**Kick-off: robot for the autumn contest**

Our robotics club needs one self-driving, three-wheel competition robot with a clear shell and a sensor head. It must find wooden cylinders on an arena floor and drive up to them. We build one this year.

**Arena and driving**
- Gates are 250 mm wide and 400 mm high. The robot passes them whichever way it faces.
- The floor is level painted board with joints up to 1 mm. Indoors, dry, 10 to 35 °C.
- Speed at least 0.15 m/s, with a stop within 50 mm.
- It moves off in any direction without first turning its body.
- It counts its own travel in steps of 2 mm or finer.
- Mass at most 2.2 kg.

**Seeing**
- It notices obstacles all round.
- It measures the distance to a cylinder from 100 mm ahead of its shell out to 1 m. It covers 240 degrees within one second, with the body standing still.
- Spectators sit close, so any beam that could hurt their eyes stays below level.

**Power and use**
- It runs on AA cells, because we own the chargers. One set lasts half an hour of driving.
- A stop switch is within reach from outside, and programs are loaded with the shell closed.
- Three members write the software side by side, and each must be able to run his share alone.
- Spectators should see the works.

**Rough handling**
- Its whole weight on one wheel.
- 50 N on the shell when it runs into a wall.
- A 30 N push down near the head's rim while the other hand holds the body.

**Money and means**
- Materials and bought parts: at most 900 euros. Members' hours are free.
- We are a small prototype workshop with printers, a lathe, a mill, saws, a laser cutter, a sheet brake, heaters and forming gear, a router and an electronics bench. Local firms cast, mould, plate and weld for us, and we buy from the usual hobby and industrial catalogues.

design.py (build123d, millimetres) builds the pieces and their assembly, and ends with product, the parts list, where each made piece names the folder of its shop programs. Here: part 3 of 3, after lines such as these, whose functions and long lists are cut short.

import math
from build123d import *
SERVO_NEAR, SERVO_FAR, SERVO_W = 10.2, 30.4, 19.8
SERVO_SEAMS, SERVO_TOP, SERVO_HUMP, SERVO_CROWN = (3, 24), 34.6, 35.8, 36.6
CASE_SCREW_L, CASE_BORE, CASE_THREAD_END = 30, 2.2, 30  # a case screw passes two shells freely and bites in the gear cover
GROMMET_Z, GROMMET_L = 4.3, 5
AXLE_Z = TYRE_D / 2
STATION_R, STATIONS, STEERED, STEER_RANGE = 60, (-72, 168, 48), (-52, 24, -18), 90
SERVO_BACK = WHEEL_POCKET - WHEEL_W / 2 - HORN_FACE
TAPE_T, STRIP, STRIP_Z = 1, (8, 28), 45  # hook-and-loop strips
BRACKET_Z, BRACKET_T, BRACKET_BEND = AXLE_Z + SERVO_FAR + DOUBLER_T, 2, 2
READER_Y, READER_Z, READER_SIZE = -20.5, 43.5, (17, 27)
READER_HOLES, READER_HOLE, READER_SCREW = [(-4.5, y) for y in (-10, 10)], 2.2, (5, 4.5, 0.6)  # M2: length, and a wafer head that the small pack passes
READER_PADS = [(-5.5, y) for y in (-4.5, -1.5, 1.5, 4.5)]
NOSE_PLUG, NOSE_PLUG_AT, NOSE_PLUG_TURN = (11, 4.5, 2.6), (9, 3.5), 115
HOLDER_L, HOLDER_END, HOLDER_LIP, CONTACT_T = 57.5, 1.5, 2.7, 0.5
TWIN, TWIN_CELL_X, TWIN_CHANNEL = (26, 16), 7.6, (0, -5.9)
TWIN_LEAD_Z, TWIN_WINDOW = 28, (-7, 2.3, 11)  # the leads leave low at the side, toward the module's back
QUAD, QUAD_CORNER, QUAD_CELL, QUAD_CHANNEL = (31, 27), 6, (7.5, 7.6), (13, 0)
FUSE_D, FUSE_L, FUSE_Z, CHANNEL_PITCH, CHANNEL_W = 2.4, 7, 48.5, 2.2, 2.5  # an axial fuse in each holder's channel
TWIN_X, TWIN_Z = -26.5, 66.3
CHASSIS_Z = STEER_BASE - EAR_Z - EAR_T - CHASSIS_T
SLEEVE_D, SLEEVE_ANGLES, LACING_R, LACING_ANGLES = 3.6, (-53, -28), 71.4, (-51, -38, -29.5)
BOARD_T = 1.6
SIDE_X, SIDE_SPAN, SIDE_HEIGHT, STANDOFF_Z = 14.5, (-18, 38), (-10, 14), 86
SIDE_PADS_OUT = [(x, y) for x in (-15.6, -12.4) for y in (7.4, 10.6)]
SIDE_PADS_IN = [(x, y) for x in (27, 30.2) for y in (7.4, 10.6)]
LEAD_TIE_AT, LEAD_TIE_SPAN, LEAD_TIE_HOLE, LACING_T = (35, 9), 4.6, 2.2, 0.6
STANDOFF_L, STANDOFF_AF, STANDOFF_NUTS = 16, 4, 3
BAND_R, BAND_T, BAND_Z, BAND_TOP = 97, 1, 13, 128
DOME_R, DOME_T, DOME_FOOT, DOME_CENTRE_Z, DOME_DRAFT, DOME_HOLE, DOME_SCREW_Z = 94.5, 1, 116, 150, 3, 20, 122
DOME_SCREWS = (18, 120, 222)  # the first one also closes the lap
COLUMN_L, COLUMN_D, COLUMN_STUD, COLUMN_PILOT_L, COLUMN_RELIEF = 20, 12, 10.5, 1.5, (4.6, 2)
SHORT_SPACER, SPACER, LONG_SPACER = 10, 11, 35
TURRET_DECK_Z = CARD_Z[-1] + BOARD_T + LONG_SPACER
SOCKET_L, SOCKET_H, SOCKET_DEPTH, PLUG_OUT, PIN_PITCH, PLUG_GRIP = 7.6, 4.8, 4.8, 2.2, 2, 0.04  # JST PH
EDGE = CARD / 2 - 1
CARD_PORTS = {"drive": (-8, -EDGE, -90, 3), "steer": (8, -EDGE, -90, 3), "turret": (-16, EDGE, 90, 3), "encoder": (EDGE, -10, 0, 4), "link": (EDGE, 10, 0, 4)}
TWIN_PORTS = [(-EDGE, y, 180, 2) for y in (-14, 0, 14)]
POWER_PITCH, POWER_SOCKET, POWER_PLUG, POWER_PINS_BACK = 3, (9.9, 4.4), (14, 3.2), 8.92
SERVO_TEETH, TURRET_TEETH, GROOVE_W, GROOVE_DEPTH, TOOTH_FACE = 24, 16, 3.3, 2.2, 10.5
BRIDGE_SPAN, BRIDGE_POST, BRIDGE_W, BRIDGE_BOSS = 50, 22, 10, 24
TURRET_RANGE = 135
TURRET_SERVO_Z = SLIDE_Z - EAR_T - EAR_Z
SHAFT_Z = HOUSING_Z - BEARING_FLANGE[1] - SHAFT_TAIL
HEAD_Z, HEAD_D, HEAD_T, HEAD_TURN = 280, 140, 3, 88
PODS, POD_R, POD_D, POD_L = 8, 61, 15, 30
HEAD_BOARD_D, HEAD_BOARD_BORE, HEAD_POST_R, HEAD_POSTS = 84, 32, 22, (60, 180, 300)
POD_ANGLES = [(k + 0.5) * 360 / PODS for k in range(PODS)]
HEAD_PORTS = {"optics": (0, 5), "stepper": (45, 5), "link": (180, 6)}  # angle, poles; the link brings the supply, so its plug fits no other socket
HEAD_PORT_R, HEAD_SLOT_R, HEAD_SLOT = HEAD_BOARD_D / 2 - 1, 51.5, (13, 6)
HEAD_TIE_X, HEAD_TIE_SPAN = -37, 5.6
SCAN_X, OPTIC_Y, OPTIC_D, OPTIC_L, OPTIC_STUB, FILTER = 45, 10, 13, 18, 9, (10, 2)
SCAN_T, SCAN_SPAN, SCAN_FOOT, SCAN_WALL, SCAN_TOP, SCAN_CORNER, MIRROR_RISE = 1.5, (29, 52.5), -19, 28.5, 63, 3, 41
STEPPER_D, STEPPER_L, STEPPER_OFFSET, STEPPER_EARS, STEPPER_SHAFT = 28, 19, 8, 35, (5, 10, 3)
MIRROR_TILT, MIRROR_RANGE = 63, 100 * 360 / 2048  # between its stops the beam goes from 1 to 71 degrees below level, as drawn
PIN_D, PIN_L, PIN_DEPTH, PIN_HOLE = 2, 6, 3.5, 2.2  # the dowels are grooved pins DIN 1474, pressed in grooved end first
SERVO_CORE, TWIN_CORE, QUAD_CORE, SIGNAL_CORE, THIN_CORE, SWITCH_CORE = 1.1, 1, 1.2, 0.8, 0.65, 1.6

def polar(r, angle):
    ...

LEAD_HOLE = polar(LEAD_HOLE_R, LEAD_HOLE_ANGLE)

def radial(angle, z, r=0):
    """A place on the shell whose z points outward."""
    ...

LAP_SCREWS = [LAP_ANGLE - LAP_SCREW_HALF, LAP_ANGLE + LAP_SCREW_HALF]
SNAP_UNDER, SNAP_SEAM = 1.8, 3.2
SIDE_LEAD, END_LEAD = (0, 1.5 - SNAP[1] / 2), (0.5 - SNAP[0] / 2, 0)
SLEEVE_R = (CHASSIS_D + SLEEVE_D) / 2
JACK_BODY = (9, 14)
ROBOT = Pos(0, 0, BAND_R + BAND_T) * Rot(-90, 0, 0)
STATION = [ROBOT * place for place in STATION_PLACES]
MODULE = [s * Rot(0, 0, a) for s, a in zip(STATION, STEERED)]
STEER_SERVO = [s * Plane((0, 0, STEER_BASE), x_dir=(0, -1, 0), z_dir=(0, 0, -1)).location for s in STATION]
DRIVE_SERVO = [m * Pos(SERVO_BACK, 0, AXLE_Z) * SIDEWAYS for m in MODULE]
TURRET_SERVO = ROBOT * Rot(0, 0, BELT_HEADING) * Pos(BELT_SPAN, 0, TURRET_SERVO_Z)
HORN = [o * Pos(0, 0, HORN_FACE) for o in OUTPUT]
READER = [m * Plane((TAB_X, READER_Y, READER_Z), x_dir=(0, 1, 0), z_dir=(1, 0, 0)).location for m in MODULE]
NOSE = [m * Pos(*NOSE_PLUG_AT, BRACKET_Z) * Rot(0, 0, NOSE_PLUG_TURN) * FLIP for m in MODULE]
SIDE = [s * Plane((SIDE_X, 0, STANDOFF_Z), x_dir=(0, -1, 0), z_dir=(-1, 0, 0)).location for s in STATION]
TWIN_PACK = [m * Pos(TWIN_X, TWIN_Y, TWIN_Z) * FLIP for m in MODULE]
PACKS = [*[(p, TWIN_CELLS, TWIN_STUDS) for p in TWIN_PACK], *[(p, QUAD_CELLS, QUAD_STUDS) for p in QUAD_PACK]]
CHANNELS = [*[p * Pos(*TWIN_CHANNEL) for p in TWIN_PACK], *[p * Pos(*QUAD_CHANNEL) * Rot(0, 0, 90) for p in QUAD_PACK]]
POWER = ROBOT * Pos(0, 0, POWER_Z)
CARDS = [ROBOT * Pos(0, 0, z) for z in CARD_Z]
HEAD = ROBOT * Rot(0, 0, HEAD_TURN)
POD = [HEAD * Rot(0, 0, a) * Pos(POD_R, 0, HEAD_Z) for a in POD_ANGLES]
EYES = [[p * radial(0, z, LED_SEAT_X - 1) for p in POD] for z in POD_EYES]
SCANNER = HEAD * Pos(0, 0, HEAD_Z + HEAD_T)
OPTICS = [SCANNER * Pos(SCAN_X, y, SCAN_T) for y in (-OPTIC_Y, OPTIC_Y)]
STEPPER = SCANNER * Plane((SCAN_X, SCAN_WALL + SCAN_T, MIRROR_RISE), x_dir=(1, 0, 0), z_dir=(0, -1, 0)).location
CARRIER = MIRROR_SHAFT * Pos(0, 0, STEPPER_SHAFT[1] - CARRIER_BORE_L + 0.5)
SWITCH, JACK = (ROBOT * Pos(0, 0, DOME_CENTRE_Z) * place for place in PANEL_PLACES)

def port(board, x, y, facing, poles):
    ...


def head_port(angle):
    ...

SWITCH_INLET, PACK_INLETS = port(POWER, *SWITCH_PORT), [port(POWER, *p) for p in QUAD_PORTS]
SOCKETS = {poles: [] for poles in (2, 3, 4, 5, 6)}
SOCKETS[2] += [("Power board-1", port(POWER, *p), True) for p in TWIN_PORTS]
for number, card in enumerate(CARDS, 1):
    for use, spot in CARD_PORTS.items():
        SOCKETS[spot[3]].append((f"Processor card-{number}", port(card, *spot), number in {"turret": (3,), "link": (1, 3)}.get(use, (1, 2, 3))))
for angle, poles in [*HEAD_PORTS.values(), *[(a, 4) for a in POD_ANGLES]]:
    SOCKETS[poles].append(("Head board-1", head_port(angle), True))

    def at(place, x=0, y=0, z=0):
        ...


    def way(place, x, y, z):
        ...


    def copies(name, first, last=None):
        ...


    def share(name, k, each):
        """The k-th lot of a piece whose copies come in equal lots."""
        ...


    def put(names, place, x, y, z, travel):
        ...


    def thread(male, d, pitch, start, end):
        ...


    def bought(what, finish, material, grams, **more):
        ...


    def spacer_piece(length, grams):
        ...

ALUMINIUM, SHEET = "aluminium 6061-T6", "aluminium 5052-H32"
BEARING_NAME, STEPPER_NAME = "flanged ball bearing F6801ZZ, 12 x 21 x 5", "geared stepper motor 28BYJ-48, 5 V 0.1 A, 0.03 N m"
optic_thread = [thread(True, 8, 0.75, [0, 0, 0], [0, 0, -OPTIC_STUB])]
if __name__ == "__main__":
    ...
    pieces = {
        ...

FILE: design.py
        "Switch": bought("toggle switch, two poles, 28 V 6 A", "nickel", "brass C260", 6, threads=[thread(True, 6, 0.75, [0, 0, -DOME_T], [0, 0, 5.5])]),
        "Serial jack": bought("panel jack 3.5 mm, three poles", "nickel", "brass C260", 2.5, threads=[thread(True, 6, 0.5, [0, 0, -DOME_T], [0, 0, 3.9])]),
        "Standoff": bought(f"hexagon spacer M2.5 x {STANDOFF_L}, tapped through", "nickel", "brass C360", 1.2, threads=[thread(False, 2.5, 0.45, [0, 0, 0], [0, 0, STANDOFF_L])]),
        "Short spacer": spacer_piece(SHORT_SPACER, 2.1), "Spacer": spacer_piece(SPACER, 2.3), "Long spacer": spacer_piece(LONG_SPACER, 7.6),
        "Post": spacer_piece(COLUMN_L, 4.3), "Bridge post": spacer_piece(BRIDGE_POST, 4.8),
        "Bus socket": bought("pin socket 2 x 8, 2.54 mm, 3 A", "black plastic", "PBT-GF30", 1.3),
        "Bus connector": bought("stacking connector 2 x 8, 2.54 mm, 3 A", "black plastic", "PBT-GF30", 1.8),
        **{f"Socket {n}": bought(f"JST PH socket, {n} poles, side entry, 2 A", "white plastic", "PA6", 0.1 * n) for n in SOCKETS},

        **{f"Plug {n}": bought(f"JST PH plug, {n} poles, keyed, 2 A", "#efe8d6 plastic", "PA6", 0.08 * n) for n in SOCKETS},
        "Switch socket": bought("Micro-Fit 3.0 socket, 4 poles, side entry, 7 A", "black plastic", "PA6", 0.9),
        "Switch plug": bought("Micro-Fit 3.0 plug, 4 poles, keyed, with latch, 7 A", "black plastic", "PA6", 0.8),
        "Pack socket": bought("Micro-Fit 3.0 socket, 2 poles, side entry, 7 A", "black plastic", "PA6", 0.5),
        "Pack plug": bought("Micro-Fit 3.0 plug, 2 poles, keyed, with latch, 7 A", "black plastic", "PA6", 0.4),
        "Bearing outer ring": bought(BEARING_NAME, "steel", "bearing steel 100Cr6", 5),
        "Bearing inner ring": bought(BEARING_NAME, "steel", "bearing steel 100Cr6", 2),
        "Circlip": bought("circlip DIN 471, 12 x 1", "blackened steel", "spring steel", 0.5, flexible=True),
        "Belt": bought("toothed belt HTD 180-5M, 9 wide", "black rubber", "rubber CR", 6),
        "Emitter": {"bought": "LED 5", "finish": "#5a5f8c plastic"},  # infrared, 940 nm
        "Detector": bought("phototransistor 5 mm with daylight filter", "#1a1a22 plastic", "PC", 0.3),
        "Laser": bought("laser module, class 1, 5 V 40 mA, M8 stub", "brass", ALUMINIUM, 8, threads=optic_thread),
        "Receiver": bought("position-sensing photodiode module with lens, 5 V, M8 stub with a flat", "black plastic", ALUMINIUM, 7, threads=optic_thread),
        "Filter": bought("narrow-band glass filter 10 x 2", "#8c1420 plastic", "glass", 0.4),
        "Mirror": bought("front-face mirror 32 x 12 x 1.5", "chrome", "glass", 1.4),
        "Stepper": bought(STEPPER_NAME, "zinc steel", "steel DC01", 33),
        "Stepper shaft": bought(STEPPER_NAME, "brass", "brass C360", 2),
        "Servo screw": bought("slotted cheese head screw ISO 1207 M2 x 10", "zinc steel", "cold-heading steel C10C", 0.3, threads=[thread(True, 2, 0.4, [0, 0, 0], [0, 0, -10])]),
        "Case screw": bought(f"cross-recessed pan head screw DIN 7985 M2 x {CASE_SCREW_L}", "zinc steel", "cold-heading steel C10C", 0.7, threads=[thread(True, 2, 0.4, [0, 0, 0], [0, 0, -CASE_SCREW_L])]),
        "Reader screw": bought("cross-recessed wafer head screw M2 x 5, head 4.5 x 0.6", "zinc steel", "cold-heading steel C10C", 0.2, threads=[thread(True, 2, 0.4, [0, 0, 0], [0, 0, -READER_SCREW[0]])]),
        "Board screw": bought("slotted cheese head screw ISO 1207 M2.5 x 6", "blackened steel", "cold-heading steel C10C", 0.4, threads=[thread(True, 2.5, 0.45, [0, 0, 0], [0, 0, -6])]),
        **{name: bought(f"grooved pin DIN 1474, {PIN_D} x {PIN_L}", "steel", "free-cutting steel 11SMnPb30", 0.15) for name in ("Pack pin", "Pod pin", "Stop pin")},
        **{name: {"bought": what} for what, names in {
            "ISO7045 M2x4": ["Lap screw"], "ISO7045 M2x6": ["Dome screw"], "TAPPING 2.9x13": ["Pack screw"],
            "ISO7045 M2.5x6": ["Flange screw", "Shell screw"], "ISO7045 M2.5x8": ["Horn screw"], "ISO7045 M2.5x12": ["Standoff screw"],
            "ISO7045 M3x6": ["Deck screw", "Housing screw", "Head board screw", "Stepper screw"], "ISO7045 M3x8": ["Post screw", "Bridge screw", "Head screw"],
            "ISO7045 M3x10": ["Tension screw", "Ear screw", "Pod screw"], "CLINCH M3": ["Clinch nut"], "BEARING 688": ["Outboard inner ring", "Outboard outer ring"],
            "ISO4026 M3x4": ["Set screw"], "ISO4026 M3x8": ["Pulley set screw"],
            "ISO4032 M2": ["Servo nut", "Lap nut", "Dome nut"], "ISO4032 M2.5": ["Board nut", "Standoff nut"], "ISO4032 M3": ["Deck nut", "Post nut", "Bridge nut", "Head nut", "Stepper nut"],
            "ISO4035 M2": ["Reader nut"], "ISO4035 M2.5": ["Bracket nut"], "ISO4032 M6": ["Column nut"], "ISO4035 M6x0.5": ["Jack nut"], "ISO4035 M6x0.75": ["Switch nut"], "ISO4035 M8x0.75": ["Optic nut"],
            "ISO7089 M2.5": ["Bracket washer", "Standoff washer"], "ISO7089 M6": ["Column washer"]}.items() for name in names},
    }

    # Packs 0 to 2 ride on the modules, 3 to 5 on the chassis
    holders = copies("Twin holder", 1, 3) + copies("Quad holder", 1, 3)
    fuses = copies("Twin fuse", 1, 3) + copies("Quad fuse", 1, 3)
    module_ties = ["Cable ties-1", "Trimmed ties-1", "Cable ties-2"]
    snaps = [["Grey snap-1"], ["Snap shell-1", "Snap plate-1"], ["Blue snap-1"], *[[name] for name in copies("Grey snap", 2, 4)]]

    def in_pack(name, k, in_twin, in_quad):
        first = k * in_twin if k < 3 else 3 * in_twin + (k - 3) * in_quad
        return copies(name, first + 1, first + (in_twin if k < 3 else in_quad))

    def holder_unit(k):
        return [holders[k], *in_pack("Holder eyelet", k, 1, 3), *in_pack("Holder stud", k, 2, 2), *in_pack("Holder spring", k, 2, 4)]

    # Each connector: its board, its place, the socket, and the plug if it has one
    connectors = []
    for n, listed in SOCKETS.items():
        plugged = iter(copies(f"Plug {n}", 1, len(listed)))
        connectors += [(board, place, f"Socket {n}-{k}", next(plugged) if used else None) for k, (board, place, used) in enumerate(listed, 1)]

    def sockets_on(board):
        return [socket for on, _, socket, _ in connectors if on == board]

    def plug_in(board):
        return [put(plug, place, 1, 0, 0, 6) for on, place, _, plug in connectors if on == board and plug]

    def horn_set(k):
        return [(copies("Horn", 1, 3) + copies("Wheel horn", 1, 3) + ["Horn-4"])[k], f"Horn screw-{k + 1}", *share("Flange screw", k, 2)]

    bodies = {"frame": ["Chassis-1"]}
    for k, n in enumerate((1, 2, 3)):
        bodies[f"module {n}"] = [f"Servo output-{n}", *horn_set(k), *share("Bracket washer", k, 2), *share("Bracket nut", k, 2), f"Module bracket-{n}", f"Drive servo-{n}",
                                 *share("Case screw", k, 2), module_ties[k], f"Bracket doubler-{n}", *share("Pack strip", k, 2), f"Reader board-{n}", f"Encoder plug-{n}",
                                 *share("Reader screw", k, 2), *share("Reader nut", k, 2), fuses[k], *holder_unit(k), *in_pack("Cell", k, 2, 4), *snaps[k]]
        bodies[f"wheel {n}"] = [f"Drive output-{n}", *horn_set(k + 3), f"Wheel-{n}", f"Tyre-{n}", f"Encoder disc-{n}"]
    bodies["servo pulley"] = ["Servo output-4", *horn_set(6), "Servo pulley-1", "Outboard inner ring-1"]
    bodies["turret"] = ["Turret shaft-1", "Turret pulley-1", "Pulley set screw-1", "Circlip-1", *copies("Bearing inner ring", 1, 2), "Head hub-1", "Set screw-1", "Head plate-1", "Head tie-1",
                        *copies("Head screw", 1, 3), *[c for name in ("Sensor pod", "Pod screw", "Pod pin", "Emitter", "Detector") for c in copies(name, 1, PODS)],
                        *copies("Spacer", 13, 15), *copies("Head nut", 1, 3), "Head board-1", *copies("Head board screw", 1, 3),
                        *[c for on, _, *pair in connectors if on == "Head board-1" for c in pair],
                        "Scanner bracket-1", "Laser-1", "Receiver-1", "Filter-1", *copies("Optic nut", 1, 2), "Stepper-1", *copies("Stepper screw", 1, 2), *copies("Stepper nut", 1, 2)]
    bodies["mirror"] = ["Stepper shaft-1", "Mirror carrier-1", "Set screw-2", "Stop pin-1", "Mirror-1"]

    # Fuses and encoder plugs are set in hot-melt glue, which lets go when warmed. The dome's nuts are bedded in epoxy on its sloping skirt, with their screws in.
    # Each doubler is bonded to its bracket over the whole face with clear epoxy, both faces abraded, and cures clamped flat.
    joins = [["Mirror-1", "Mirror carrier-1", "glue"], ["Filter-1", "Receiver-1", "glue"],
             ["Circlip-1", "Turret shaft-1", "snap"], ["Bus socket-1", "Power board-1", "solder"], ["Switch socket-1", "Power board-1", "solder"], ["Head tie-1", "Head plate-1", "tie"],
             ["Grommet-1", "Chassis-1", "snap"], ["Stop pin-1", "Mirror carrier-1", "press"],
             ["Outboard inner ring-1", "Servo pulley-1", "press"], ["Outboard outer ring-1", "Pulley bridge-1", "glue"],
             ["Switch plug-1", "Switch socket-1", "press"]]  # this and the packs' plugs also latch
    for n in (1, 2):
        joins += [[f"Clinch nut-{n}", "Turret deck-1", "press"], [f"Bearing outer ring-{n}", "Bearing housing-1", "glue"], [f"Bearing inner ring-{n}", "Turret shaft-1", "press"]]
    joins += [[cord, other, "tie"] for cord in copies("Lacing", 1, 3) for other in ("Chassis-1", "Sleeve-1")]
    for k, n in enumerate((1, 2, 3)):
        joins += [[f"Encoder disc-{n}", f"Wheel-{n}", "glue"], [f"Tyre-{n}", f"Wheel-{n}", "snap"], [f"Pack pin-{n}", f"Quad holder-{n}", "press"],
                  [f"Pack socket-{n}", "Power board-1", "solder"], [f"Pack plug-{n}", f"Pack socket-{n}", "press"],
                  [f"Encoder plug-{n}", f"Module bracket-{n}", "glue"], [module_ties[k], f"Drive servo-{n}", "tie"], [module_ties[k], f"Module bracket-{n}", "tie"],
                  [f"Bracket doubler-{n}", f"Module bracket-{n}", "glue"], [f"Lead tie-{n}", f"Side board-{n}", "tie"], [f"Dome washer-{n}", "Dome-1", "glue"],
                  [f"Dome nut-{n}", "Dome-1", "glue"], [f"Bus connector-{n}", f"Processor card-{n}", "solder"]]
        # Each half of a strip is stuck to its piece; hooks and loops part when the pack is peeled off to change its cells
        joins += [[s, other, "glue"] for s in share("Pack strip", k, 2) for other in (f"Drive servo-{n}", f"Twin holder-{n}")]
    for k in range(6):
        joins += [[fuses[k], holders[k], "glue"]] + [[c, holders[k], "snap"] for c in in_pack("Cell", k, 2, 4)] + [[snaps[k][0], s, "press"] for s in in_pack("Holder stud", k, 2, 2)]
    joins += [[f"{eye}-{n}", f"Sensor pod-{n}", "glue"] for eye in ("Emitter", "Detector") for n in range(1, PODS + 1)]
    joins += [[f"Pod pin-{n}", f"Sensor pod-{n}", "press"] for n in range(1, PODS + 1)]
    joins += [[socket, board, "solder"] for board, _, socket, _ in connectors] + [[plug, socket, "press"] for _, _, socket, plug in connectors if plug]

    upward = way(ROBOT, 0, 0, 1)
    joints = [
        *[{"name": f"steer {n}", "type": "hinge", "on": "frame", "moves": f"module {n}", "at": at(s, 0, 0, BRACKET_Z + 8), "axis": upward, "range": [-STEER_RANGE - a, STEER_RANGE - a]}
          for n, s, a in zip((1, 2, 3), STATION, STEERED)],
        *[{"name": f"wheel {n}", "type": "hinge", "on": f"module {n}", "moves": f"wheel {n}", "at": at(m, 0, 0, AXLE_Z), "axis": way(m, 1, 0, 0)} for n, m in enumerate(MODULE, 1)],
        {"name": "turret", "type": "hinge", "on": "frame", "moves": "turret", "at": at(ROBOT, 0, 0, TURRET_DECK_Z), "axis": upward, "range": [-TURRET_RANGE, TURRET_RANGE]},
        {"name": "servo pulley", "type": "hinge", "on": "frame", "moves": "servo pulley", "at": at(TURRET_SERVO, 0, 0, SERVO_TOP), "axis": upward},  # 90 degrees each way
        {"name": "mirror", "type": "hinge", "on": "turret", "moves": "mirror", "at": at(STEPPER), "axis": way(STEPPER, 0, 0, 1), "range": [-MIRROR_RANGE, MIRROR_RANGE]},
    ]

    # The servos are sold by their stall torque alone; the rated torque is an estimate. The cards ramp the wheels at 1.5 m/s2 at most; 2.1 would lift one.
    # At each start the mirror is stepped against its lower stop with the laser off, and counts from there; it is read on the rising stroke only, so its gears' play drops out.
    SERVO_STALL, SERVO_RATED, SERVO_SPEED, STEP_UP = 0.40, 0.15, 375, SERVO_TEETH / TURRET_TEETH
    drives = [
        *[{"joint": f"steer {n}", "by": [f"Servo-{n}", f"Servo output-{n}"], "rated": SERVO_RATED, "peak": SERVO_STALL, "speed": SERVO_SPEED} for n in (1, 2, 3)],
        *[{"joint": f"wheel {n}", "by": [f"Drive servo-{n}", f"Drive output-{n}"], "rated": SERVO_RATED, "peak": SERVO_STALL, "speed": SERVO_SPEED} for n in (1, 2, 3)],
        {"joint": "turret", "by": ["Servo-4", "Servo output-4"], "rated": 0.95 * SERVO_RATED / STEP_UP, "peak": 0.95 * SERVO_STALL / STEP_UP, "speed": SERVO_SPEED * STEP_UP},
        {"joint": "mirror", "by": ["Stepper-1", "Stepper shaft-1"], "rated": 0.03, "peak": 0.034, "speed": 80},
    ]

    # ------------------------------------------------------------ order of assembly

    def pack_group(k):
        place, cells, _ = PACKS[k]
        sides = [(x, 0, 0) if k < 3 else (0, y, 0) for x, y, _ in cells]
        fitted = [put(fuses[k], place, 0, 0, 1, 14)] if k < 3 else [put(fuses[k], place, 0, 0, -1, 58), put(f"Pack pin-{k - 2}", place, 0, 0, -1, 6)]
        return {"group": f"pack {k + 1}", "steps": [{"put": holder_unit(k)}, *fitted, *[put(c, place, *[v / abs(sum(side)) for v in side], 16) for c, side in zip(in_pack("Cell", k, 2, 4), sides)],
                                                    put(snaps[k], place, 0, 0, 1, 8)]}

    def on_horn(k, names):
        return [put(names, HORN[k], 0, 0, 1, 10), put(share("Flange screw", k, 2), HORN[k], 0, 0, -1, 10)]

    order = [{"put": ["Chassis-1"]}, put("Grommet-1", ROBOT, 0, 0, 1, 8),
             put(["Column-1", *copies("Post", 1, 3)], ROBOT, 0, 0, 1, 15), put(["Column washer-1", *copies("Post screw", 1, 3)], ROBOT, 0, 0, -1, 12), put("Column nut-1", ROBOT, 0, 0, -1, 10),
             put("Sleeve-1", ROBOT, *polar(1, sum(SLEEVE_ANGLES) / 2), 0, 15), {"put": copies("Lacing", 1, 3), "in_place": "tied"}]
    for k, n in enumerate((1, 2, 3)):
        s = STATION[k]
        order += [put([f"Servo-{n}", f"Servo output-{n}"], s, 0, 0, 1, 20), put(share("Board bracket", k, 2), s, 1, 0, 0, 25),
                  put(share("Servo screw", k, 4), s, 0, 0, -1, 15),
                  *[{"put": share("Servo nut", 2 * k + end, 2), "path": [way(s, 0, 0, 6), way(s, 0, out, 0), way(s, 0, 0, 30)]} for end, out in enumerate((8, -1))],
                  {"group": f"side board {n}", "steps": [{"put": [f"Side board-{n}"]}, put(f"Standoff screw-{n}", s, -1, 0, 0, 15),
                                                         *[put(c, s, 1, 0, 0, 15) for c in (f"Standoff washer-{n}", *share("Standoff nut", k, STANDOFF_NUTS), f"Standoff-{n}")]]},
                  put(f"@side board {n}", s, 1, 0, 0, 15), put(share("Board screw", k, 2), s, 1, 0, 0, 10), put(share("Board nut", k, 2), s, -1, 0, 0, 25),
                  {"put": [f"Lead tie-{n}"], "in_place": "tied"}]
    for k, n in enumerate((1, 2, 3)):
        m = MODULE[k]
        order += [pack_group(k),
                  {"group": f"module {n}", "steps": [
                      {"put": [f"Horn-{n}"]}, *on_horn(k, f"Module bracket-{n}"), put(share("Bracket washer", k, 2), m, 0, 0, -1, 8), put(share("Bracket nut", k, 2), m, 0, 0, -1, 8),
                      put(f"Bracket doubler-{n}", m, 0, 0, -1, 50),
                      put(f"Reader board-{n}", m, 1, 0, 0, 30), put(share("Reader screw", k, 2), m, -1, 0, 0, 10), put(share("Reader nut", k, 2), m, 1, 0, 0, 8),
                      put(f"Encoder plug-{n}", m, 0, 0, -1, 50), put([f"Drive servo-{n}", f"Drive output-{n}"], m, 0, 0, -1, 50),
                      put(share("Case screw", k, 2), m, -1, 0, 0, 35), {"put": [module_ties[k]], "in_place": "tied"},
                      put(share("Pack strip", k, 2), m, 0, -1, 0, 25), put(f"@pack {n}", m, 0, -1, 0, 25)]},
                  put(f"@module {n}", m, 0, 0, -1, 70), put(f"Horn screw-{n}", m, 0, 0, -1, 65)]
    for k, n in enumerate((1, 2, 3)):
        m = MODULE[k]
        order += [{"group": f"wheel {n}", "steps": [{"put": [f"Wheel horn-{n}"]}, *on_horn(k + 3, f"Wheel-{n}"), put(f"Encoder disc-{n}", m, -1, 0, 0, 10), put(f"Tyre-{n}", m, 1, 0, 0, 10)]},
                  put(f"@wheel {n}", m, 1, 0, 0, 10), put(f"Horn screw-{n + 3}", m, 1, 0, 0, 12)]
    for k in (3, 4, 5):
        order += [pack_group(k), put(f"@pack {k + 1}", ROBOT, 0, 0, -1, 75), put(f"Pack screw-{k - 2}", ROBOT, 0, 0, 1, 20)]

    order += [{"put": ["Bundle tie-1"], "in_place": "tied"},
              {"group": "card deck", "steps": [{"put": ["Card deck-1"]}, put(copies("Short spacer", 1, 4), ROBOT, 0, 0, 1, 10), put(copies("Deck nut", 1, 4), ROBOT, 0, 0, -1, 10)]},
              put("@card deck", ROBOT, 0, 0, 1, 20), put(["Column washer-2", *copies("Post nut", 1, 3)], ROBOT, 0, 0, 1, 12), put("Column nut-2", ROBOT, 0, 0, 1, 12)]
    for k, board in enumerate(["Power board-1", *copies("Processor card", 1, 3)]):
        fitted = [f"Bus connector-{k}"] if k else ["Bus socket-1", "Switch socket-1", *copies("Pack socket", 1, 3)]
        order += [{"group": f"board {k + 1}", "steps": [{"put": [board]}, put([*fitted, *sockets_on(board)], ROBOT, 0, 0, 1, 15)]}, put(f"@board {k + 1}", ROBOT, 0, 0, 1, 20),
                  put(share("Spacer", k, 4) if k < 3 else copies("Long spacer", 1, 4), ROBOT, 0, 0, 1, 15), *plug_in(board)]
    order += [put(copies("Pack plug", 1, 3), PACK_INLETS[0], 1, 0, 0, 10)]

    def bearing(n):
        return put([f"Bearing outer ring-{n}", f"Bearing inner ring-{n}"], ROBOT, 0, 0, -1, 35)

    # Each bearing is pressed on by its inner ring, with the shaft's other end on the table. The belt goes on its small pulley first and comes down with the shaft over the large one.
    # The bridge finds its place on the outboard bearing before its screws are tightened. Then the servo plate is pulled outward, and the tension screws clamp it.
    order += [{"group": "servo pulley", "steps": [{"put": ["Horn-4"]}, *on_horn(6, "Servo pulley-1"), put(["Outboard inner ring-1", "Outboard outer ring-1"], ROBOT, 0, 0, 1, 8)]},
              {"group": "servo plate", "steps": [
                  {"put": ["Servo plate-1"]}, put(copies("Bridge post", 1, 2), ROBOT, 0, 0, 1, 10), put(copies("Bridge nut", 1, 2), ROBOT, 0, 0, -1, 10),
                  put(["Servo-4", "Servo output-4"], ROBOT, 0, 0, -1, 20),
                  *[{"put": [f"Nut plate-{end}"], "path": [way(ROBOT, 0, 0, -15), way(ROBOT, 0, out, 0), way(ROBOT, 0, 0, -20)]} for end, out in enumerate((-8, 1), 1)],
                  put(copies("Ear screw", 1, 4), ROBOT, 0, 0, 1, 20), put("@servo pulley", ROBOT, 0, 0, 1, 15), put("Horn screw-7", ROBOT, 0, 0, 1, 28)]},
              {"group": "turret shaft", "steps": [{"put": ["Turret shaft-1"]}, put("Turret pulley-1", ROBOT, 0, 0, -1, 52), put("Pulley set screw-1", HEAD, 1, 0, 0, 12),
                                                  put("Belt-1", ROBOT, 0, 0, -1, 45), bearing(2)]},
              {"group": "turret drive", "steps": [
                  {"put": ["Turret deck-1"]}, put(copies("Clinch nut", 1, 2), ROBOT, 0, 0, -1, 8), put("Bearing housing-1", ROBOT, 0, 0, 1, 15), put(copies("Housing screw", 1, 3), ROBOT, 0, 0, -1, 20),
                  put("@servo plate", ROBOT, 0, 1, 0, 40), put("@turret shaft", ROBOT, 0, 0, 1, 50), bearing(1), put("Circlip-1", ROBOT, 0, 0, -1, 8),
                  put("Pulley bridge-1", ROBOT, 0, 0, 1, 10), put(copies("Bridge screw", 1, 2), ROBOT, 0, 0, 1, 12), put(copies("Tension screw", 1, 2), ROBOT, 0, 0, 1, 35)]},
              put("@turret drive", ROBOT, 0, 0, 1, 35), put(copies("Deck screw", 1, 2) + copies("Tension screw", 3, 4), ROBOT, 0, 0, 1, 35),
              {"group": "band", "steps": [{"put": ["Band-1"]}, *[put(f"Lap {part}-{n}", ROBOT * radial(a, 0), 0, 0, out, 8) for n, a in enumerate(LAP_SCREWS, 1) for part, out in (("screw", 1), ("nut", -1))]]},
              put("@band", ROBOT, 0, 0, -1, 135), *[put(f"Shell screw-{n}", s, 1, 0, 0, 10) for n, s in enumerate(STATION, 1)],
              {"group": "dome", "steps": [{"put": ["Dome-1"]}, put("Switch-1", SWITCH, 0, 0, -1, 20), put("Switch nut-1", SWITCH, 0, 0, 1, 18),
                                          put("Serial jack-1", JACK, 0, 0, -1, 12), put("Jack nut-1", JACK, 0, 0, 1, 8),
                                          *[put(f"Dome {part}-{n}", ROBOT, *polar(out, a), 0, 5) for n, a in enumerate(DOME_SCREWS, 1) for part, out in (("washer", 1), ("nut", -1))]]},
              {"put": ["Switch plug-1"], "path": [way(SWITCH_INLET, 15, 0, 0), 110 * upward]}, put("@dome", ROBOT, 0, 0, 1, 170),
              *[put(f"Dome screw-{n}", ROBOT, *polar(1, a), 0, 8) for n, a in enumerate(DOME_SCREWS, 1)],
              put("Head hub-1", ROBOT, 0, 0, 1, 20), put("Set screw-1", HEAD, 1, 0, 0, 12)]
    for n, p in enumerate(POD, 1):
        order += [{"group": f"pod {n}", "steps": [{"put": [f"Sensor pod-{n}"]}, put(f"Pod pin-{n}", p, 0, 0, 1, 6), put([f"Emitter-{n}", f"Detector-{n}"], p, -1, 0, 0, 16)]}]
    order += [{"group": "head board", "steps": [{"put": ["Head board-1"]}, put(sockets_on("Head board-1"), ROBOT, 0, 0, 1, 10)]},
              {"group": "mirror", "steps": [{"put": ["Mirror carrier-1"]}, put("Stop pin-1", CARRIER, 0, 0, -1, 6), put("Mirror-1", CARRIER, 1, 0, 0, 10)]},
              {"group": "scanner", "steps": [
                  {"put": ["Scanner bracket-1"]}, put(["Stepper-1", "Stepper shaft-1"], STEPPER, 0, 0, -1, 15),
                  put(copies("Stepper screw", 1, 2), STEPPER, 0, 0, -1, 25), put(copies("Stepper nut", 1, 2), STEPPER, 0, 0, 1, 10),
                  put(["Laser-1", "Receiver-1"], ROBOT, 0, 0, 1, 60), put("Filter-1", ROBOT, 0, 0, 1, 40),
                  put("@mirror", STEPPER, 0, 0, 1, 12), put("Set screw-2", CARRIER, 1, 0, 0, 10)]},
              {"group": "head", "steps": [
                  {"put": ["Head plate-1"]}, *[put(f"@pod {n}", ROBOT, 0, 0, -1, 10) for n in range(1, PODS + 1)], put(copies("Pod screw", 1, PODS), ROBOT, 0, 0, 1, 15),
                  put("@scanner", ROBOT, 0, 0, 1, 15), put(copies("Optic nut", 1, 2), ROBOT, 0, 0, -1, 35),
                  put(copies("Spacer", 13, 15), ROBOT, 0, 0, -1, 10), put(copies("Head nut", 1, 3), ROBOT, 0, 0, 1, 10),
                  put("@head board", ROBOT, 0, 0, -1, 30), put(copies("Head board screw", 1, 3), ROBOT, 0, 0, -1, 20), *plug_in("Head board-1")]},
              put("@head", ROBOT, 0, 0, 1, 40), put(copies("Head screw", 1, 3), ROBOT, 0, 0, 1, 15), {"put": ["Head tie-1"], "in_place": "tied"}]

    # ------------------------------------------------------------ cables

    def on(body, place, *spots):
        return [(body, at(place, *spot)) for spot in spots]

    def course(corners, bend):
        """Runs straight from corner to corner and rounds each, with the given radius where there is room."""
        points = [p for _, p in corners]
        legs = [b - a for a, b in zip(points, points[1:])]
        halves = [math.tan(math.radians(a.get_angle(b)) / 2) + 1e-6 for a, b in zip(legs, legs[1:])]
        through = [(corners[0][0], points[0], legs[0].normalized())]
        for k, (half, before, after) in enumerate(zip(halves, [0, *halves], [*halves[1:], 0])):
            cut = half * min(bend, legs[k].length / (half + before), legs[k + 1].length / (half + after))
            through += [(corners[k + 1][0], points[k + 1] + leg.normalized() * side * cut, leg.normalized()) for leg, side in ((legs[k], -1), (legs[k + 1], 1))]
        through.append((corners[-1][0], points[-1], legs[-1].normalized()))
        return [p for p, later in zip(through, through[1:]) if (later[1] - p[1]).length > 0.8] + through[-1:]

    GATHER_L, TURN_FLAT_L, FAN_L = 6, 36, 16  # a lead's cores gather from their pads; before its plug it turns flat, then fans out

    def lead(d, finishes, across, corners, bend=30, twist=0, parted=0, start=(), end=()):
        """Cores that lie side by side, at first along across; they twist where they pass to another body. Within parted of their start they lie apart, as in a holder's channel.
        start and end: the pad or pole of each core."""
        cores, through, sides = [[] for _ in finishes], course(corners, bend), []
        for (body, _, heading), (before, _, earlier) in zip(through, [through[0], *through]):
            across = (across - (heading + earlier) * (across.dot(heading) / (1 + heading.dot(earlier)))).normalized()
            if body != before:
                across = across.rotate(Axis((0, 0, 0), heading), twist)
            sides.append(across)
        row = (end[-1] - end[0]).normalized() if end else across
        turn = math.degrees(math.atan2(across.cross(row).dot(heading), across.dot(row)))
        steps = [(b[1] - a[1]).length for a, b in zip(through, through[1:])]
        for j, ((body, point, heading), side) in enumerate(zip(through, sides)):
            turned, fanned = (max(0, 1 - sum(steps[j:]) / min(length, sum(steps))) for length in (TURN_FLAT_L, FAN_L))
            side = side.rotate(Axis((0, 0, 0), heading), turn * turned)
            pitch = CHANNEL_PITCH if (point - corners[0][1]).length < parted else d
            for k, core in enumerate(cores):
                offset = (k - (len(cores) - 1) / 2) * pitch
                if end:
                    offset += fanned * ((end[k] - through[-1][1]).dot(row) - offset)
                spot = point + side * offset
                if start:
                    spot += (start[k] - through[0][1] - side * offset) * max(0, 1 - sum(steps[:j]) / GATHER_L)
                core.append([body, spot, heading])
        return [{"d": d, "finish": finish, "through": core} for finish, core in zip(finishes, cores)]

    def poles(place, count, *numbers, pitch=PIN_PITCH):
        """Where the cores enter a plug: at the poles with these numbers, or at all in turn. A Micro-Fit counts from the other side, with a negative pitch."""
        return [at(place, PLUG_OUT, (n - (count + 1) / 2) * pitch, SOCKET_H / 2) for n in numbers or range(1, count + 1)]

    def into(place, out, body="frame"):
        """The last stretch of a lead: in line with its plug."""
        return on(body, place, (PLUG_OUT + out, 0, SOCKET_H / 2), (PLUG_OUT, 0, SOCKET_H / 2))

    def riser(place, out, low, body="frame"):
        """Along the robot's axis from the height low, and into a plug."""
        spot = (ROBOT.inverse() * place * Pos(PLUG_OUT + out, 0)).position
        return on(body, ROBOT, (spot.X, spot.Y, low)) + into(place, out, body)

    def power_plug(place):
        """Lets a Micro-Fit plug's back stand where a PH plug's would."""
        return place * Pos(POWER_PLUG[0] / 2 - PLUG_OUT, 0, (POWER_SOCKET[1] - SOCKET_H) / 2)

    def through_chassis(slot, high):
        """Through the grommet and the bundle's tie, up to that height."""
        x, y, _ = Vector(LEAD_HOLE) + Vector(polar(1.9, 60 * slot))
        return on("frame", ROBOT, (x, y, CHASSIS_Z - 9), (x, y, CHASSIS_Z - 2), (x, y, CHASSIS_Z + 7), (x, y, high))

    def to_snap(k):
        """From the mouth of a holder's channel to its snap."""
        (x, y), seam = TWIN_CHANNEL if k < 3 else QUAD_CHANNEL, HOLDER_L + SNAP_SEAM
        if k >= 3:
            return [(x, y, seam + 1), (6, -4, seam), (0, -4, seam), (0, QUAD_CELL[1] + SIDE_LEAD[1] - 2, seam)]
        if k == 2:
            return [(x, y, HOLDER_L + 1.3), (END_LEAD[0] + 5, y - 0.8, HOLDER_L + 1.3), (END_LEAD[0] - 5, y - 1.5, HOLDER_L + 1.5), (END_LEAD[0] - 6, 0, seam), (END_LEAD[0] - 2, 0, seam)]
        return [(x, y, HOLDER_L + SNAP_UNDER + 0.4)]

    def pack_lead(k, d, body, onward, bend, end):
        """A pack's pair, from its snap down the holder's channel and onward. The red core runs through the fuse, the black one beside it."""
        across = way(CHANNELS[k], -1, 0, 0)
        red_in, black_in = lead(d, PACK_CORES, across, on(body, CHANNELS[k], (0, 0, FUSE_Z + FUSE_L)) + on(body, PACKS[k][0], *to_snap(k)), 4.2, parted=9 if k >= 3 else 1)
        red_out, black = lead(d, PACK_CORES, across, on(body, CHANNELS[k], (0, 0, FUSE_Z), (0, 0, FUSE_Z - 1.6)) + onward, bend, parted=1, end=end)
        black["through"][:0] = [[body, point, -heading] for _, point, heading in black_in["through"][::-1]]
        return [red_in, red_out, black]

    SERVO_CORES, PACK_CORES = ["#e8b81e rubber", "#c0281e rubber", "black rubber"], ["#c0281e rubber", "black rubber"]
    SIGNAL_CORES = ["#8c3a30 rubber", "dark grey rubber", "grey rubber", "grey rubber"]
    STEPPER_CORES = ["#c0281e rubber", "#e0701c rubber", "#e8b81e rubber", "#e59a9a rubber", "#2b5cb0 rubber"]
    # The leads of a module hang in free loops, each at least 20 longer than the straight way to the grommet at the end of the steering range
    drive_loops = [[(48, -19, 5), (47, -4, 5), (37, 1, 18), (25, -1, 32), (9, -6, 48), (-2, -14, 50)],
                   [(-12, 19, 5), (-5, 8, 10), (-11, 2, 22), (-24, -4, 34), (-32, -14, 42), (-27, -25, 46), (-16, -24, 50)],
                   [(4, 33, 4.5), (-7, 26, 7), (-9, 22, 24), (-4, 15, 42), (1, 4, 42), (6, -9, 24), (2, -21, 26), (-7, -18, 48)]]
    pack_loops = [[(37, -7, 28), (30, 0, 44), (18, 3, 62), (9, 3, 58), (10, -7, 32), (3, -15, 36), (-6, -13, 52)],
                  [(-11, 33, 29), (-12, 22, 34), (-12, 10, 27), (-4, -5, 10), (1, -19, 12), (-14, -14, 50)],
                  [(1, 10, 29), (-8, 16, 60), (-11, 6, 60), (0, -6, 27), (-2, -16, 29), (-10, -11, 52)]]
    # An encoder's lead turns with its module, ahead of the small pack, and climbs over the pack's top outside the steering servo
    encoder_rise = [(13.5, -18, 60.5), (19, -29, TWIN_Z + 2)]
    encoder_loops = [[(-7, -44, 69), (-6, -55, 69), (-11, -63, 83), (-19, -50, 86), (-10, -48, 95)], *[[(10, -58, 69), (-3, -66, 82), (0, -54, 95)]] * 2]
    encoder_cores = [["#e59a9a rubber", "#e59a9a rubber", "grey rubber", "#e8b81e rubber"], *[["black rubber", "dark grey rubber"] * 2] * 2]
    steer_runs = [[(28, -38, 100)], [(-46, -19, 92), (8, -19, 92)], [(13, 53, 92), (6, 34, 88), (12, 0, 87), (8, -26, 87)]]
    side_runs = [[(37, -24, 93)], [(-30, -7, 92), (-12, 12, 92), (12, 12, 92), (30, -4, 88)], [(22, 20, 88), (30, 2, 84)]]
    quad_runs = [[(-29, -18, 79), (-22, 22, 79)],
                 [(84, -33, 80), (79, -37, 73.5), *[(*polar(SLEEVE_R + 0.1, a), 73.5) for a in (-26.5, -29, -34, -40, -46, -52)], (*polar(SLEEVE_R + 1, -57), 75), (42, -52, 86), (26, -18, 80), (14, 20, 80)], []]

    # Servo rail: three packs of four AA cells in series, 18 V, through a resettable 2 A fuse and the switch's first pole to a switching module, 6 V 8 A, on the bus to every card.
    # A servo draws 0.15 A running and 0.8 A stalled. With three stalled and four running, the rail holds its 6 V until the cells are down to 1.2 V.
    # Logic rail: three packs of two AA cells in series, 9 V, through a resettable 0.75 A fuse and the switch's second pole to a switching regulator, 5 V 2 A, on the bus; the load is 0.47 A.
    # Each pack has a fuse in its own holder, ahead of its leads: 3 A in the large ones (AWG 24, Micro-Fit), 1.5 A in the small ones (AWG 26, PH).
    # The switch on the dome is the stop: it cuts both rails. There are no brakes and no fans.
    # Card n gives pulses and 6 V to steering servo n and drive servo n, each by a three-core lead with a resettable 1.1 A fuse of its own; card 3 also serves the turret servo.
    # Card n gives 5 V 25 mA to side board n by four cores, which bring both encoder channels back as analogue levels; four more go on through the encoder plug to reader n.
    # The head board takes 5 V 0.35 A and a serial link from card 3, through the shaft, on the middle four poles of a six-pole plug.
    # It drives the stepper, the laser and the emitters, and reads the detectors and the receiver.
    # The jack on the dome is card 1's serial link. Every controller has a boot loader, and card 1 hands programs on over the bus, so the shell stays shut.
    # Poles, from 1 on. Packs: red plus, black minus. Servos: yellow pulse, red 6 V, black ground. Side boards: brown 5 V, dark grey ground, channels A and B.
    # Links: brown 5 V, dark grey ground, the card's TXD and RXD; the jack leaves pole 1 empty. Stepper: red 5 V, orange, yellow, pink, blue.
    # Optics: the 5 V cores of laser and receiver in one crimp, the laser's return, ground, the receiver's two outputs. The encoder plug joins ground, B, A and 5 V each to its like.
    # A lead that passes a holder's channel, the grommet or the shaft is threaded first and gets its plug afterward; the order lists the plugs alone
    cables = []
    for k, n in enumerate((1, 2, 3)):
        body, m, out = f"module {n}", MODULE[k], 5 + 2.5 * k
        ports = {use: port(CARDS[k], *spot) for use, spot in CARD_PORTS.items()}
        grommet = [(-SERVO_NEAR - GROMMET_L - x, 0, GROMMET_Z) for x in (0, 7)]
        loop, high = on(body, ROBOT, *drive_loops[k][:2]) + on("frame", ROBOT, *drive_loops[k][2:]), 88.5 - 3.2 * k
        cables += lead(SERVO_CORE, SERVO_CORES, way(m, 0, 1, 0), on(body, DRIVE_SERVO[k], *grommet) + loop + through_chassis((0, 4, 5)[k], high) + riser(ports["drive"], out, high),
                       end=poles(ports["drive"], 3))
        cables += lead(SERVO_CORE, SERVO_CORES, way(STATION[k], 1, 0, 0), on("frame", STEER_SERVO[k], *grommet) + on("frame", ROBOT, *steer_runs[k]) + riser(ports["steer"], out, steer_runs[k][-1][2]), 8,
                       end=poles(ports["steer"], 3))
        (x, y), z, gap = TWIN_CHANNEL, TWIN_Z - TWIN_LEAD_Z, -(TWIN[1] + TAPE_T) / 2
        window = on(body, TWIN_PACK[k], (x, gap + 1.2, z + 5.2), (x, gap + 1.2, z), (-4.4, gap + 1.2, z), (-7, gap, z), (-11, gap, z), (SERVO_BACK - TWIN_X, gap + 1, z))
        cables += pack_lead(k, TWIN_CORE, body, window + on(body, ROBOT, pack_loops[k][0]) + on("frame", ROBOT, *pack_loops[k][1:]) + through_chassis(3 - k, high - 1)
                            + riser(port(POWER, *TWIN_PORTS[k]), 5, high - 1), 12, poles(port(POWER, *TWIN_PORTS[k]), 2))
        cables += pack_lead(k + 3, QUAD_CORE, "frame", on("frame", CHANNELS[k + 3], (0, 0, 0), (0, 0, -8)) + on("frame", ROBOT, *quad_runs[k])
                            + riser(power_plug(PACK_INLETS[k]), 5, 80), 10, poles(power_plug(PACK_INLETS[k]), 2, pitch=-POWER_PITCH))
        for j, (spot, finish) in enumerate(zip(READER_PADS, encoder_cores[1])):
            step, under = (len(READER_PADS) - j) * THIN_CORE, -THIN_CORE / 2
            x = -READER_SIZE[0] / 2 - step
            cables += lead(THIN_CORE, [finish], upward, on(body, READER[k], (*spot, under), (x, spot[1], under), (x, BRACKET_Z - 1.5 - READER_Z, under))
                           + on(body, m, (step - 2, READER_Y + x, BRACKET_Z - 1.5), (step - 2, -20, BRACKET_Z - 1.5), (4 + step, -11, BRACKET_Z - 1.5)) + on(body, NOSE[k], (-1.4 - step, -NOSE_PLUG[1] / 2, 1.3)), 5)
        (x, y), over = [sum(v) / 4 for v in zip(*SIDE_PADS_IN)], BOARD_T + THIN_CORE / 2
        cables += lead(THIN_CORE, encoder_cores[k], way(SIDE[k], 0, 1, 0), on("frame", SIDE[k], (x, y, over), (*LEAD_TIE_AT, over), (x + 20, y, over)) + on("frame", STATION[k], *encoder_loops[k][::-1])
                       + on(body, m, *encoder_rise[::-1]) + on(body, NOSE[k], (-NOSE_PLUG[0] / 2 - 5, 0, 1.3), (-NOSE_PLUG[0] / 2, 0, 1.3)), 14)
        x, y = [sum(v) / 4 for v in zip(*SIDE_PADS_OUT)]
        cables += lead(SIGNAL_CORE, SIGNAL_CORES, way(SIDE[k], 1, 0, 0), on("frame", SIDE[k], (x, y, BOARD_T), (x, y - 3, 30)) + on("frame", ROBOT, *side_runs[k]) + riser(ports["encoder"], 8 + 2.5 * k, side_runs[k][-1][2]), 8,
                       start=[at(SIDE[k], *SIDE_PADS_OUT[pad], BOARD_T) for pad in (1, 0, 2, 3)], end=poles(ports["encoder"], 4))

    low = TURRET_SERVO_Z + GROMMET_Z
    cables += lead(SERVO_CORE, SERVO_CORES, way(ROBOT, 1, 0, 0), on("frame", TURRET_SERVO, *grommet) + on("frame", ROBOT, (-16, 17, low)) + riser(ports["turret"], 7, low), 6, end=poles(ports["turret"], 3))
    for k, ((u, v), finish) in enumerate(zip([(u, v) for v in (-2.4, 2.4) for u in (-2.35, 2.35)], ["#c0281e rubber"] * 2 + ["#e0701c rubber"] * 2)):
        y, z = (k - 1.5) * POWER_PITCH, POWER_SOCKET[1] / 2
        cables += lead(SWITCH_CORE, [finish], upward, on("frame", SWITCH, (u, v, -15.2), (u, v, -26)) + on("frame", ROBOT, (-46 + u, 56 + y / 2, 130 + y / 2), (54, 56 + y / 2, 130 + y / 2))
                       + on("frame", SWITCH_INLET, (22 - y / 2, y, z), (POWER_PLUG[0] / 2, y, z)), 7)

    tags = -DOME_T - JACK_BODY[1] - 3.1
    cables += lead(SIGNAL_CORE, SIGNAL_CORES[1:], way(JACK, 0, 1, 0), on("frame", JACK, (0, 0, tags), (0, 0, tags - 8)) + on("frame", ROBOT, (66, -32, 140), (52, -32, 128))
                   + into(port(CARDS[0], *CARD_PORTS["link"]), 19), 7, end=poles(port(CARDS[0], *CARD_PORTS["link"]), 4, 2, 3, 4))
    tied = HEAD_Z + HEAD_T + SIGNAL_CORE / 2
    cables += lead(SIGNAL_CORE, SIGNAL_CORES, way(ROBOT, 0, 1, 0), into(ports["link"], 8)[::-1]
                   + on("frame", ROBOT, (EDGE + PLUG_OUT + 8, 10, SHAFT_Z - 2), (20, 4, SHAFT_Z - 8), (0, 0, SHAFT_Z - 9), (0, 0, SHAFT_Z + 20))
                   + on("turret", HEAD, (0, 0, HEAD_Z - 20), (0, 0, HEAD_Z + 12), (-HEAD_POST_R, 0, HEAD_Z + 12), (HEAD_TIE_X + 5, 0, tied), (HEAD_TIE_X - 4, 0, tied), (-HEAD_SLOT_R, 0, tied + 8))
                   + into(head_port(HEAD_PORTS["link"][0]), HEAD_SLOT_R - HEAD_PORT_R - PLUG_OUT, "turret"), 8, HEAD_TURN - 180,
                   start=poles(ports["link"], 4), end=poles(head_port(HEAD_PORTS["link"][0]), 6, 2, 3, 4, 5))
    for angle, *eyes in zip(POD_ANGLES, *EYES):
        for eye, y, out, finish in zip(eyes, (-2, 2), (9, 5.5), ("#c0281e rubber", "#2b5cb0 rubber")):
            drop = (head_port(angle).inverse() * eye).position.Z
            cables += lead(SIGNAL_CORE, [finish, "black rubber"], way(eye, 0, 1, 0), on("turret", eye, (0, 0, -4)) + on("turret", head_port(angle), (PLUG_OUT + out, 0, drop), (PLUG_OUT + out, y, SOCKET_H / 2), (PLUG_OUT, y, SOCKET_H / 2)), 4)
    for optic, y, cores, numbers in zip(OPTICS, (-3, 1.5), (PACK_CORES, SIGNAL_CORES), ((1, 2), (1, 3, 4, 5))):
        cables += lead(SIGNAL_CORE, cores, way(optic, 0, 1, 0), on("turret", optic, (0, 0, -OPTIC_STUB), (0, 0, -OPTIC_STUB - 13)) + on("turret", head_port(0), (PLUG_OUT + 8, y, -6.5), (PLUG_OUT + 8, y, SOCKET_H / 2), (PLUG_OUT, y, SOCKET_H / 2)), 4,
                       end=poles(head_port(0), 5, *numbers))
    stepper_port = head_port(HEAD_PORTS["stepper"][0])
    cables += lead(SIGNAL_CORE, STEPPER_CORES, way(STEPPER, 0, 1, 0), on("turret", STEPPER, (-STEPPER_OFFSET - STEPPER_D / 2 - 3, 0, -9), (-STEPPER_OFFSET - STEPPER_D / 2 - 11, 0, -9), (-STEPPER_OFFSET - STEPPER_D / 2 - 11, 9 - MIRROR_RISE, -9))
                   + riser(stepper_port, HEAD_SLOT_R - HEAD_PORT_R - PLUG_OUT, HEAD_Z + 12, "turret"), 7, end=poles(stepper_port, 5))

    def steer(*angles):
        return {f"steer {n}": a - drawn for n, a, drawn in zip((1, 2, 3), angles, STEERED)}

    def roll(*turns):
        return {f"wheel {n}": a for n, a in enumerate(turns, 1)}

    product = {
        "name": "Three-wheel competition robot with clear shell",
        "yearly": 1,
        "pieces": pieces,
        "bodies": bodies,
        "joins": joins,
        "joints": joints,
        "couples": [{"follows": "servo pulley", "drive": "turret", "between": ["Servo pulley-1", "Turret pulley-1"], "belt": "Belt-1"}],
        "stops": [{"joint": "mirror", "at": side * MIRROR_RANGE, "between": ["Stop pin-1", "Scanner bracket-1"]} for side in (-1, 1)],
        "drives": drives,
        "rocks": {"axis": upward, "centre": at(ROBOT, 0, 0, CHASSIS_Z), "range": [-15, 15]},
        "cables": cables,
        "order": order,
        "show": [{"move": {**steer(72, 12, -48), "turret": 60, "mirror": MIRROR_RANGE}, "seconds": 1},
                 {"move": {**roll(360, -360, 360), "turret": -110, "mirror": -MIRROR_RANGE}, "seconds": 1.4},
                 {"move": {**steer(-18, -78, 42), "turret": 0, "mirror": MIRROR_RANGE}, "seconds": 0.8},
                 {"move": {**roll(720, -720, 0), "turret": 110, "mirror": -MIRROR_RANGE}, "seconds": 1.4},
                 {"move": {**steer(0, 0, 0), "turret": 0, "mirror": 0}, "seconds": 0.6},
                 {"move": roll(1080, -360, 360), "seconds": 1.2}],
        "spec": {"grams": 1800, "volts": 18, "size": [206, 346, 196],
                 "loads": [{"on": "Tyre-1", "newtons": 18, "way": upward, "at": at(MODULE[0])},
                           {"on": "Shell screw-1", "newtons": 50, "way": way(STATION[0], -1, 0, 0), "at": at(STATION[0], BAND_R + BAND_T - STATION_R, 0, STANDOFF_Z)},
                           {"on": "Head plate-1", "newtons": 30, "way": -upward, "at": at(SCANNER, 0, -POD_R)}]},
    }
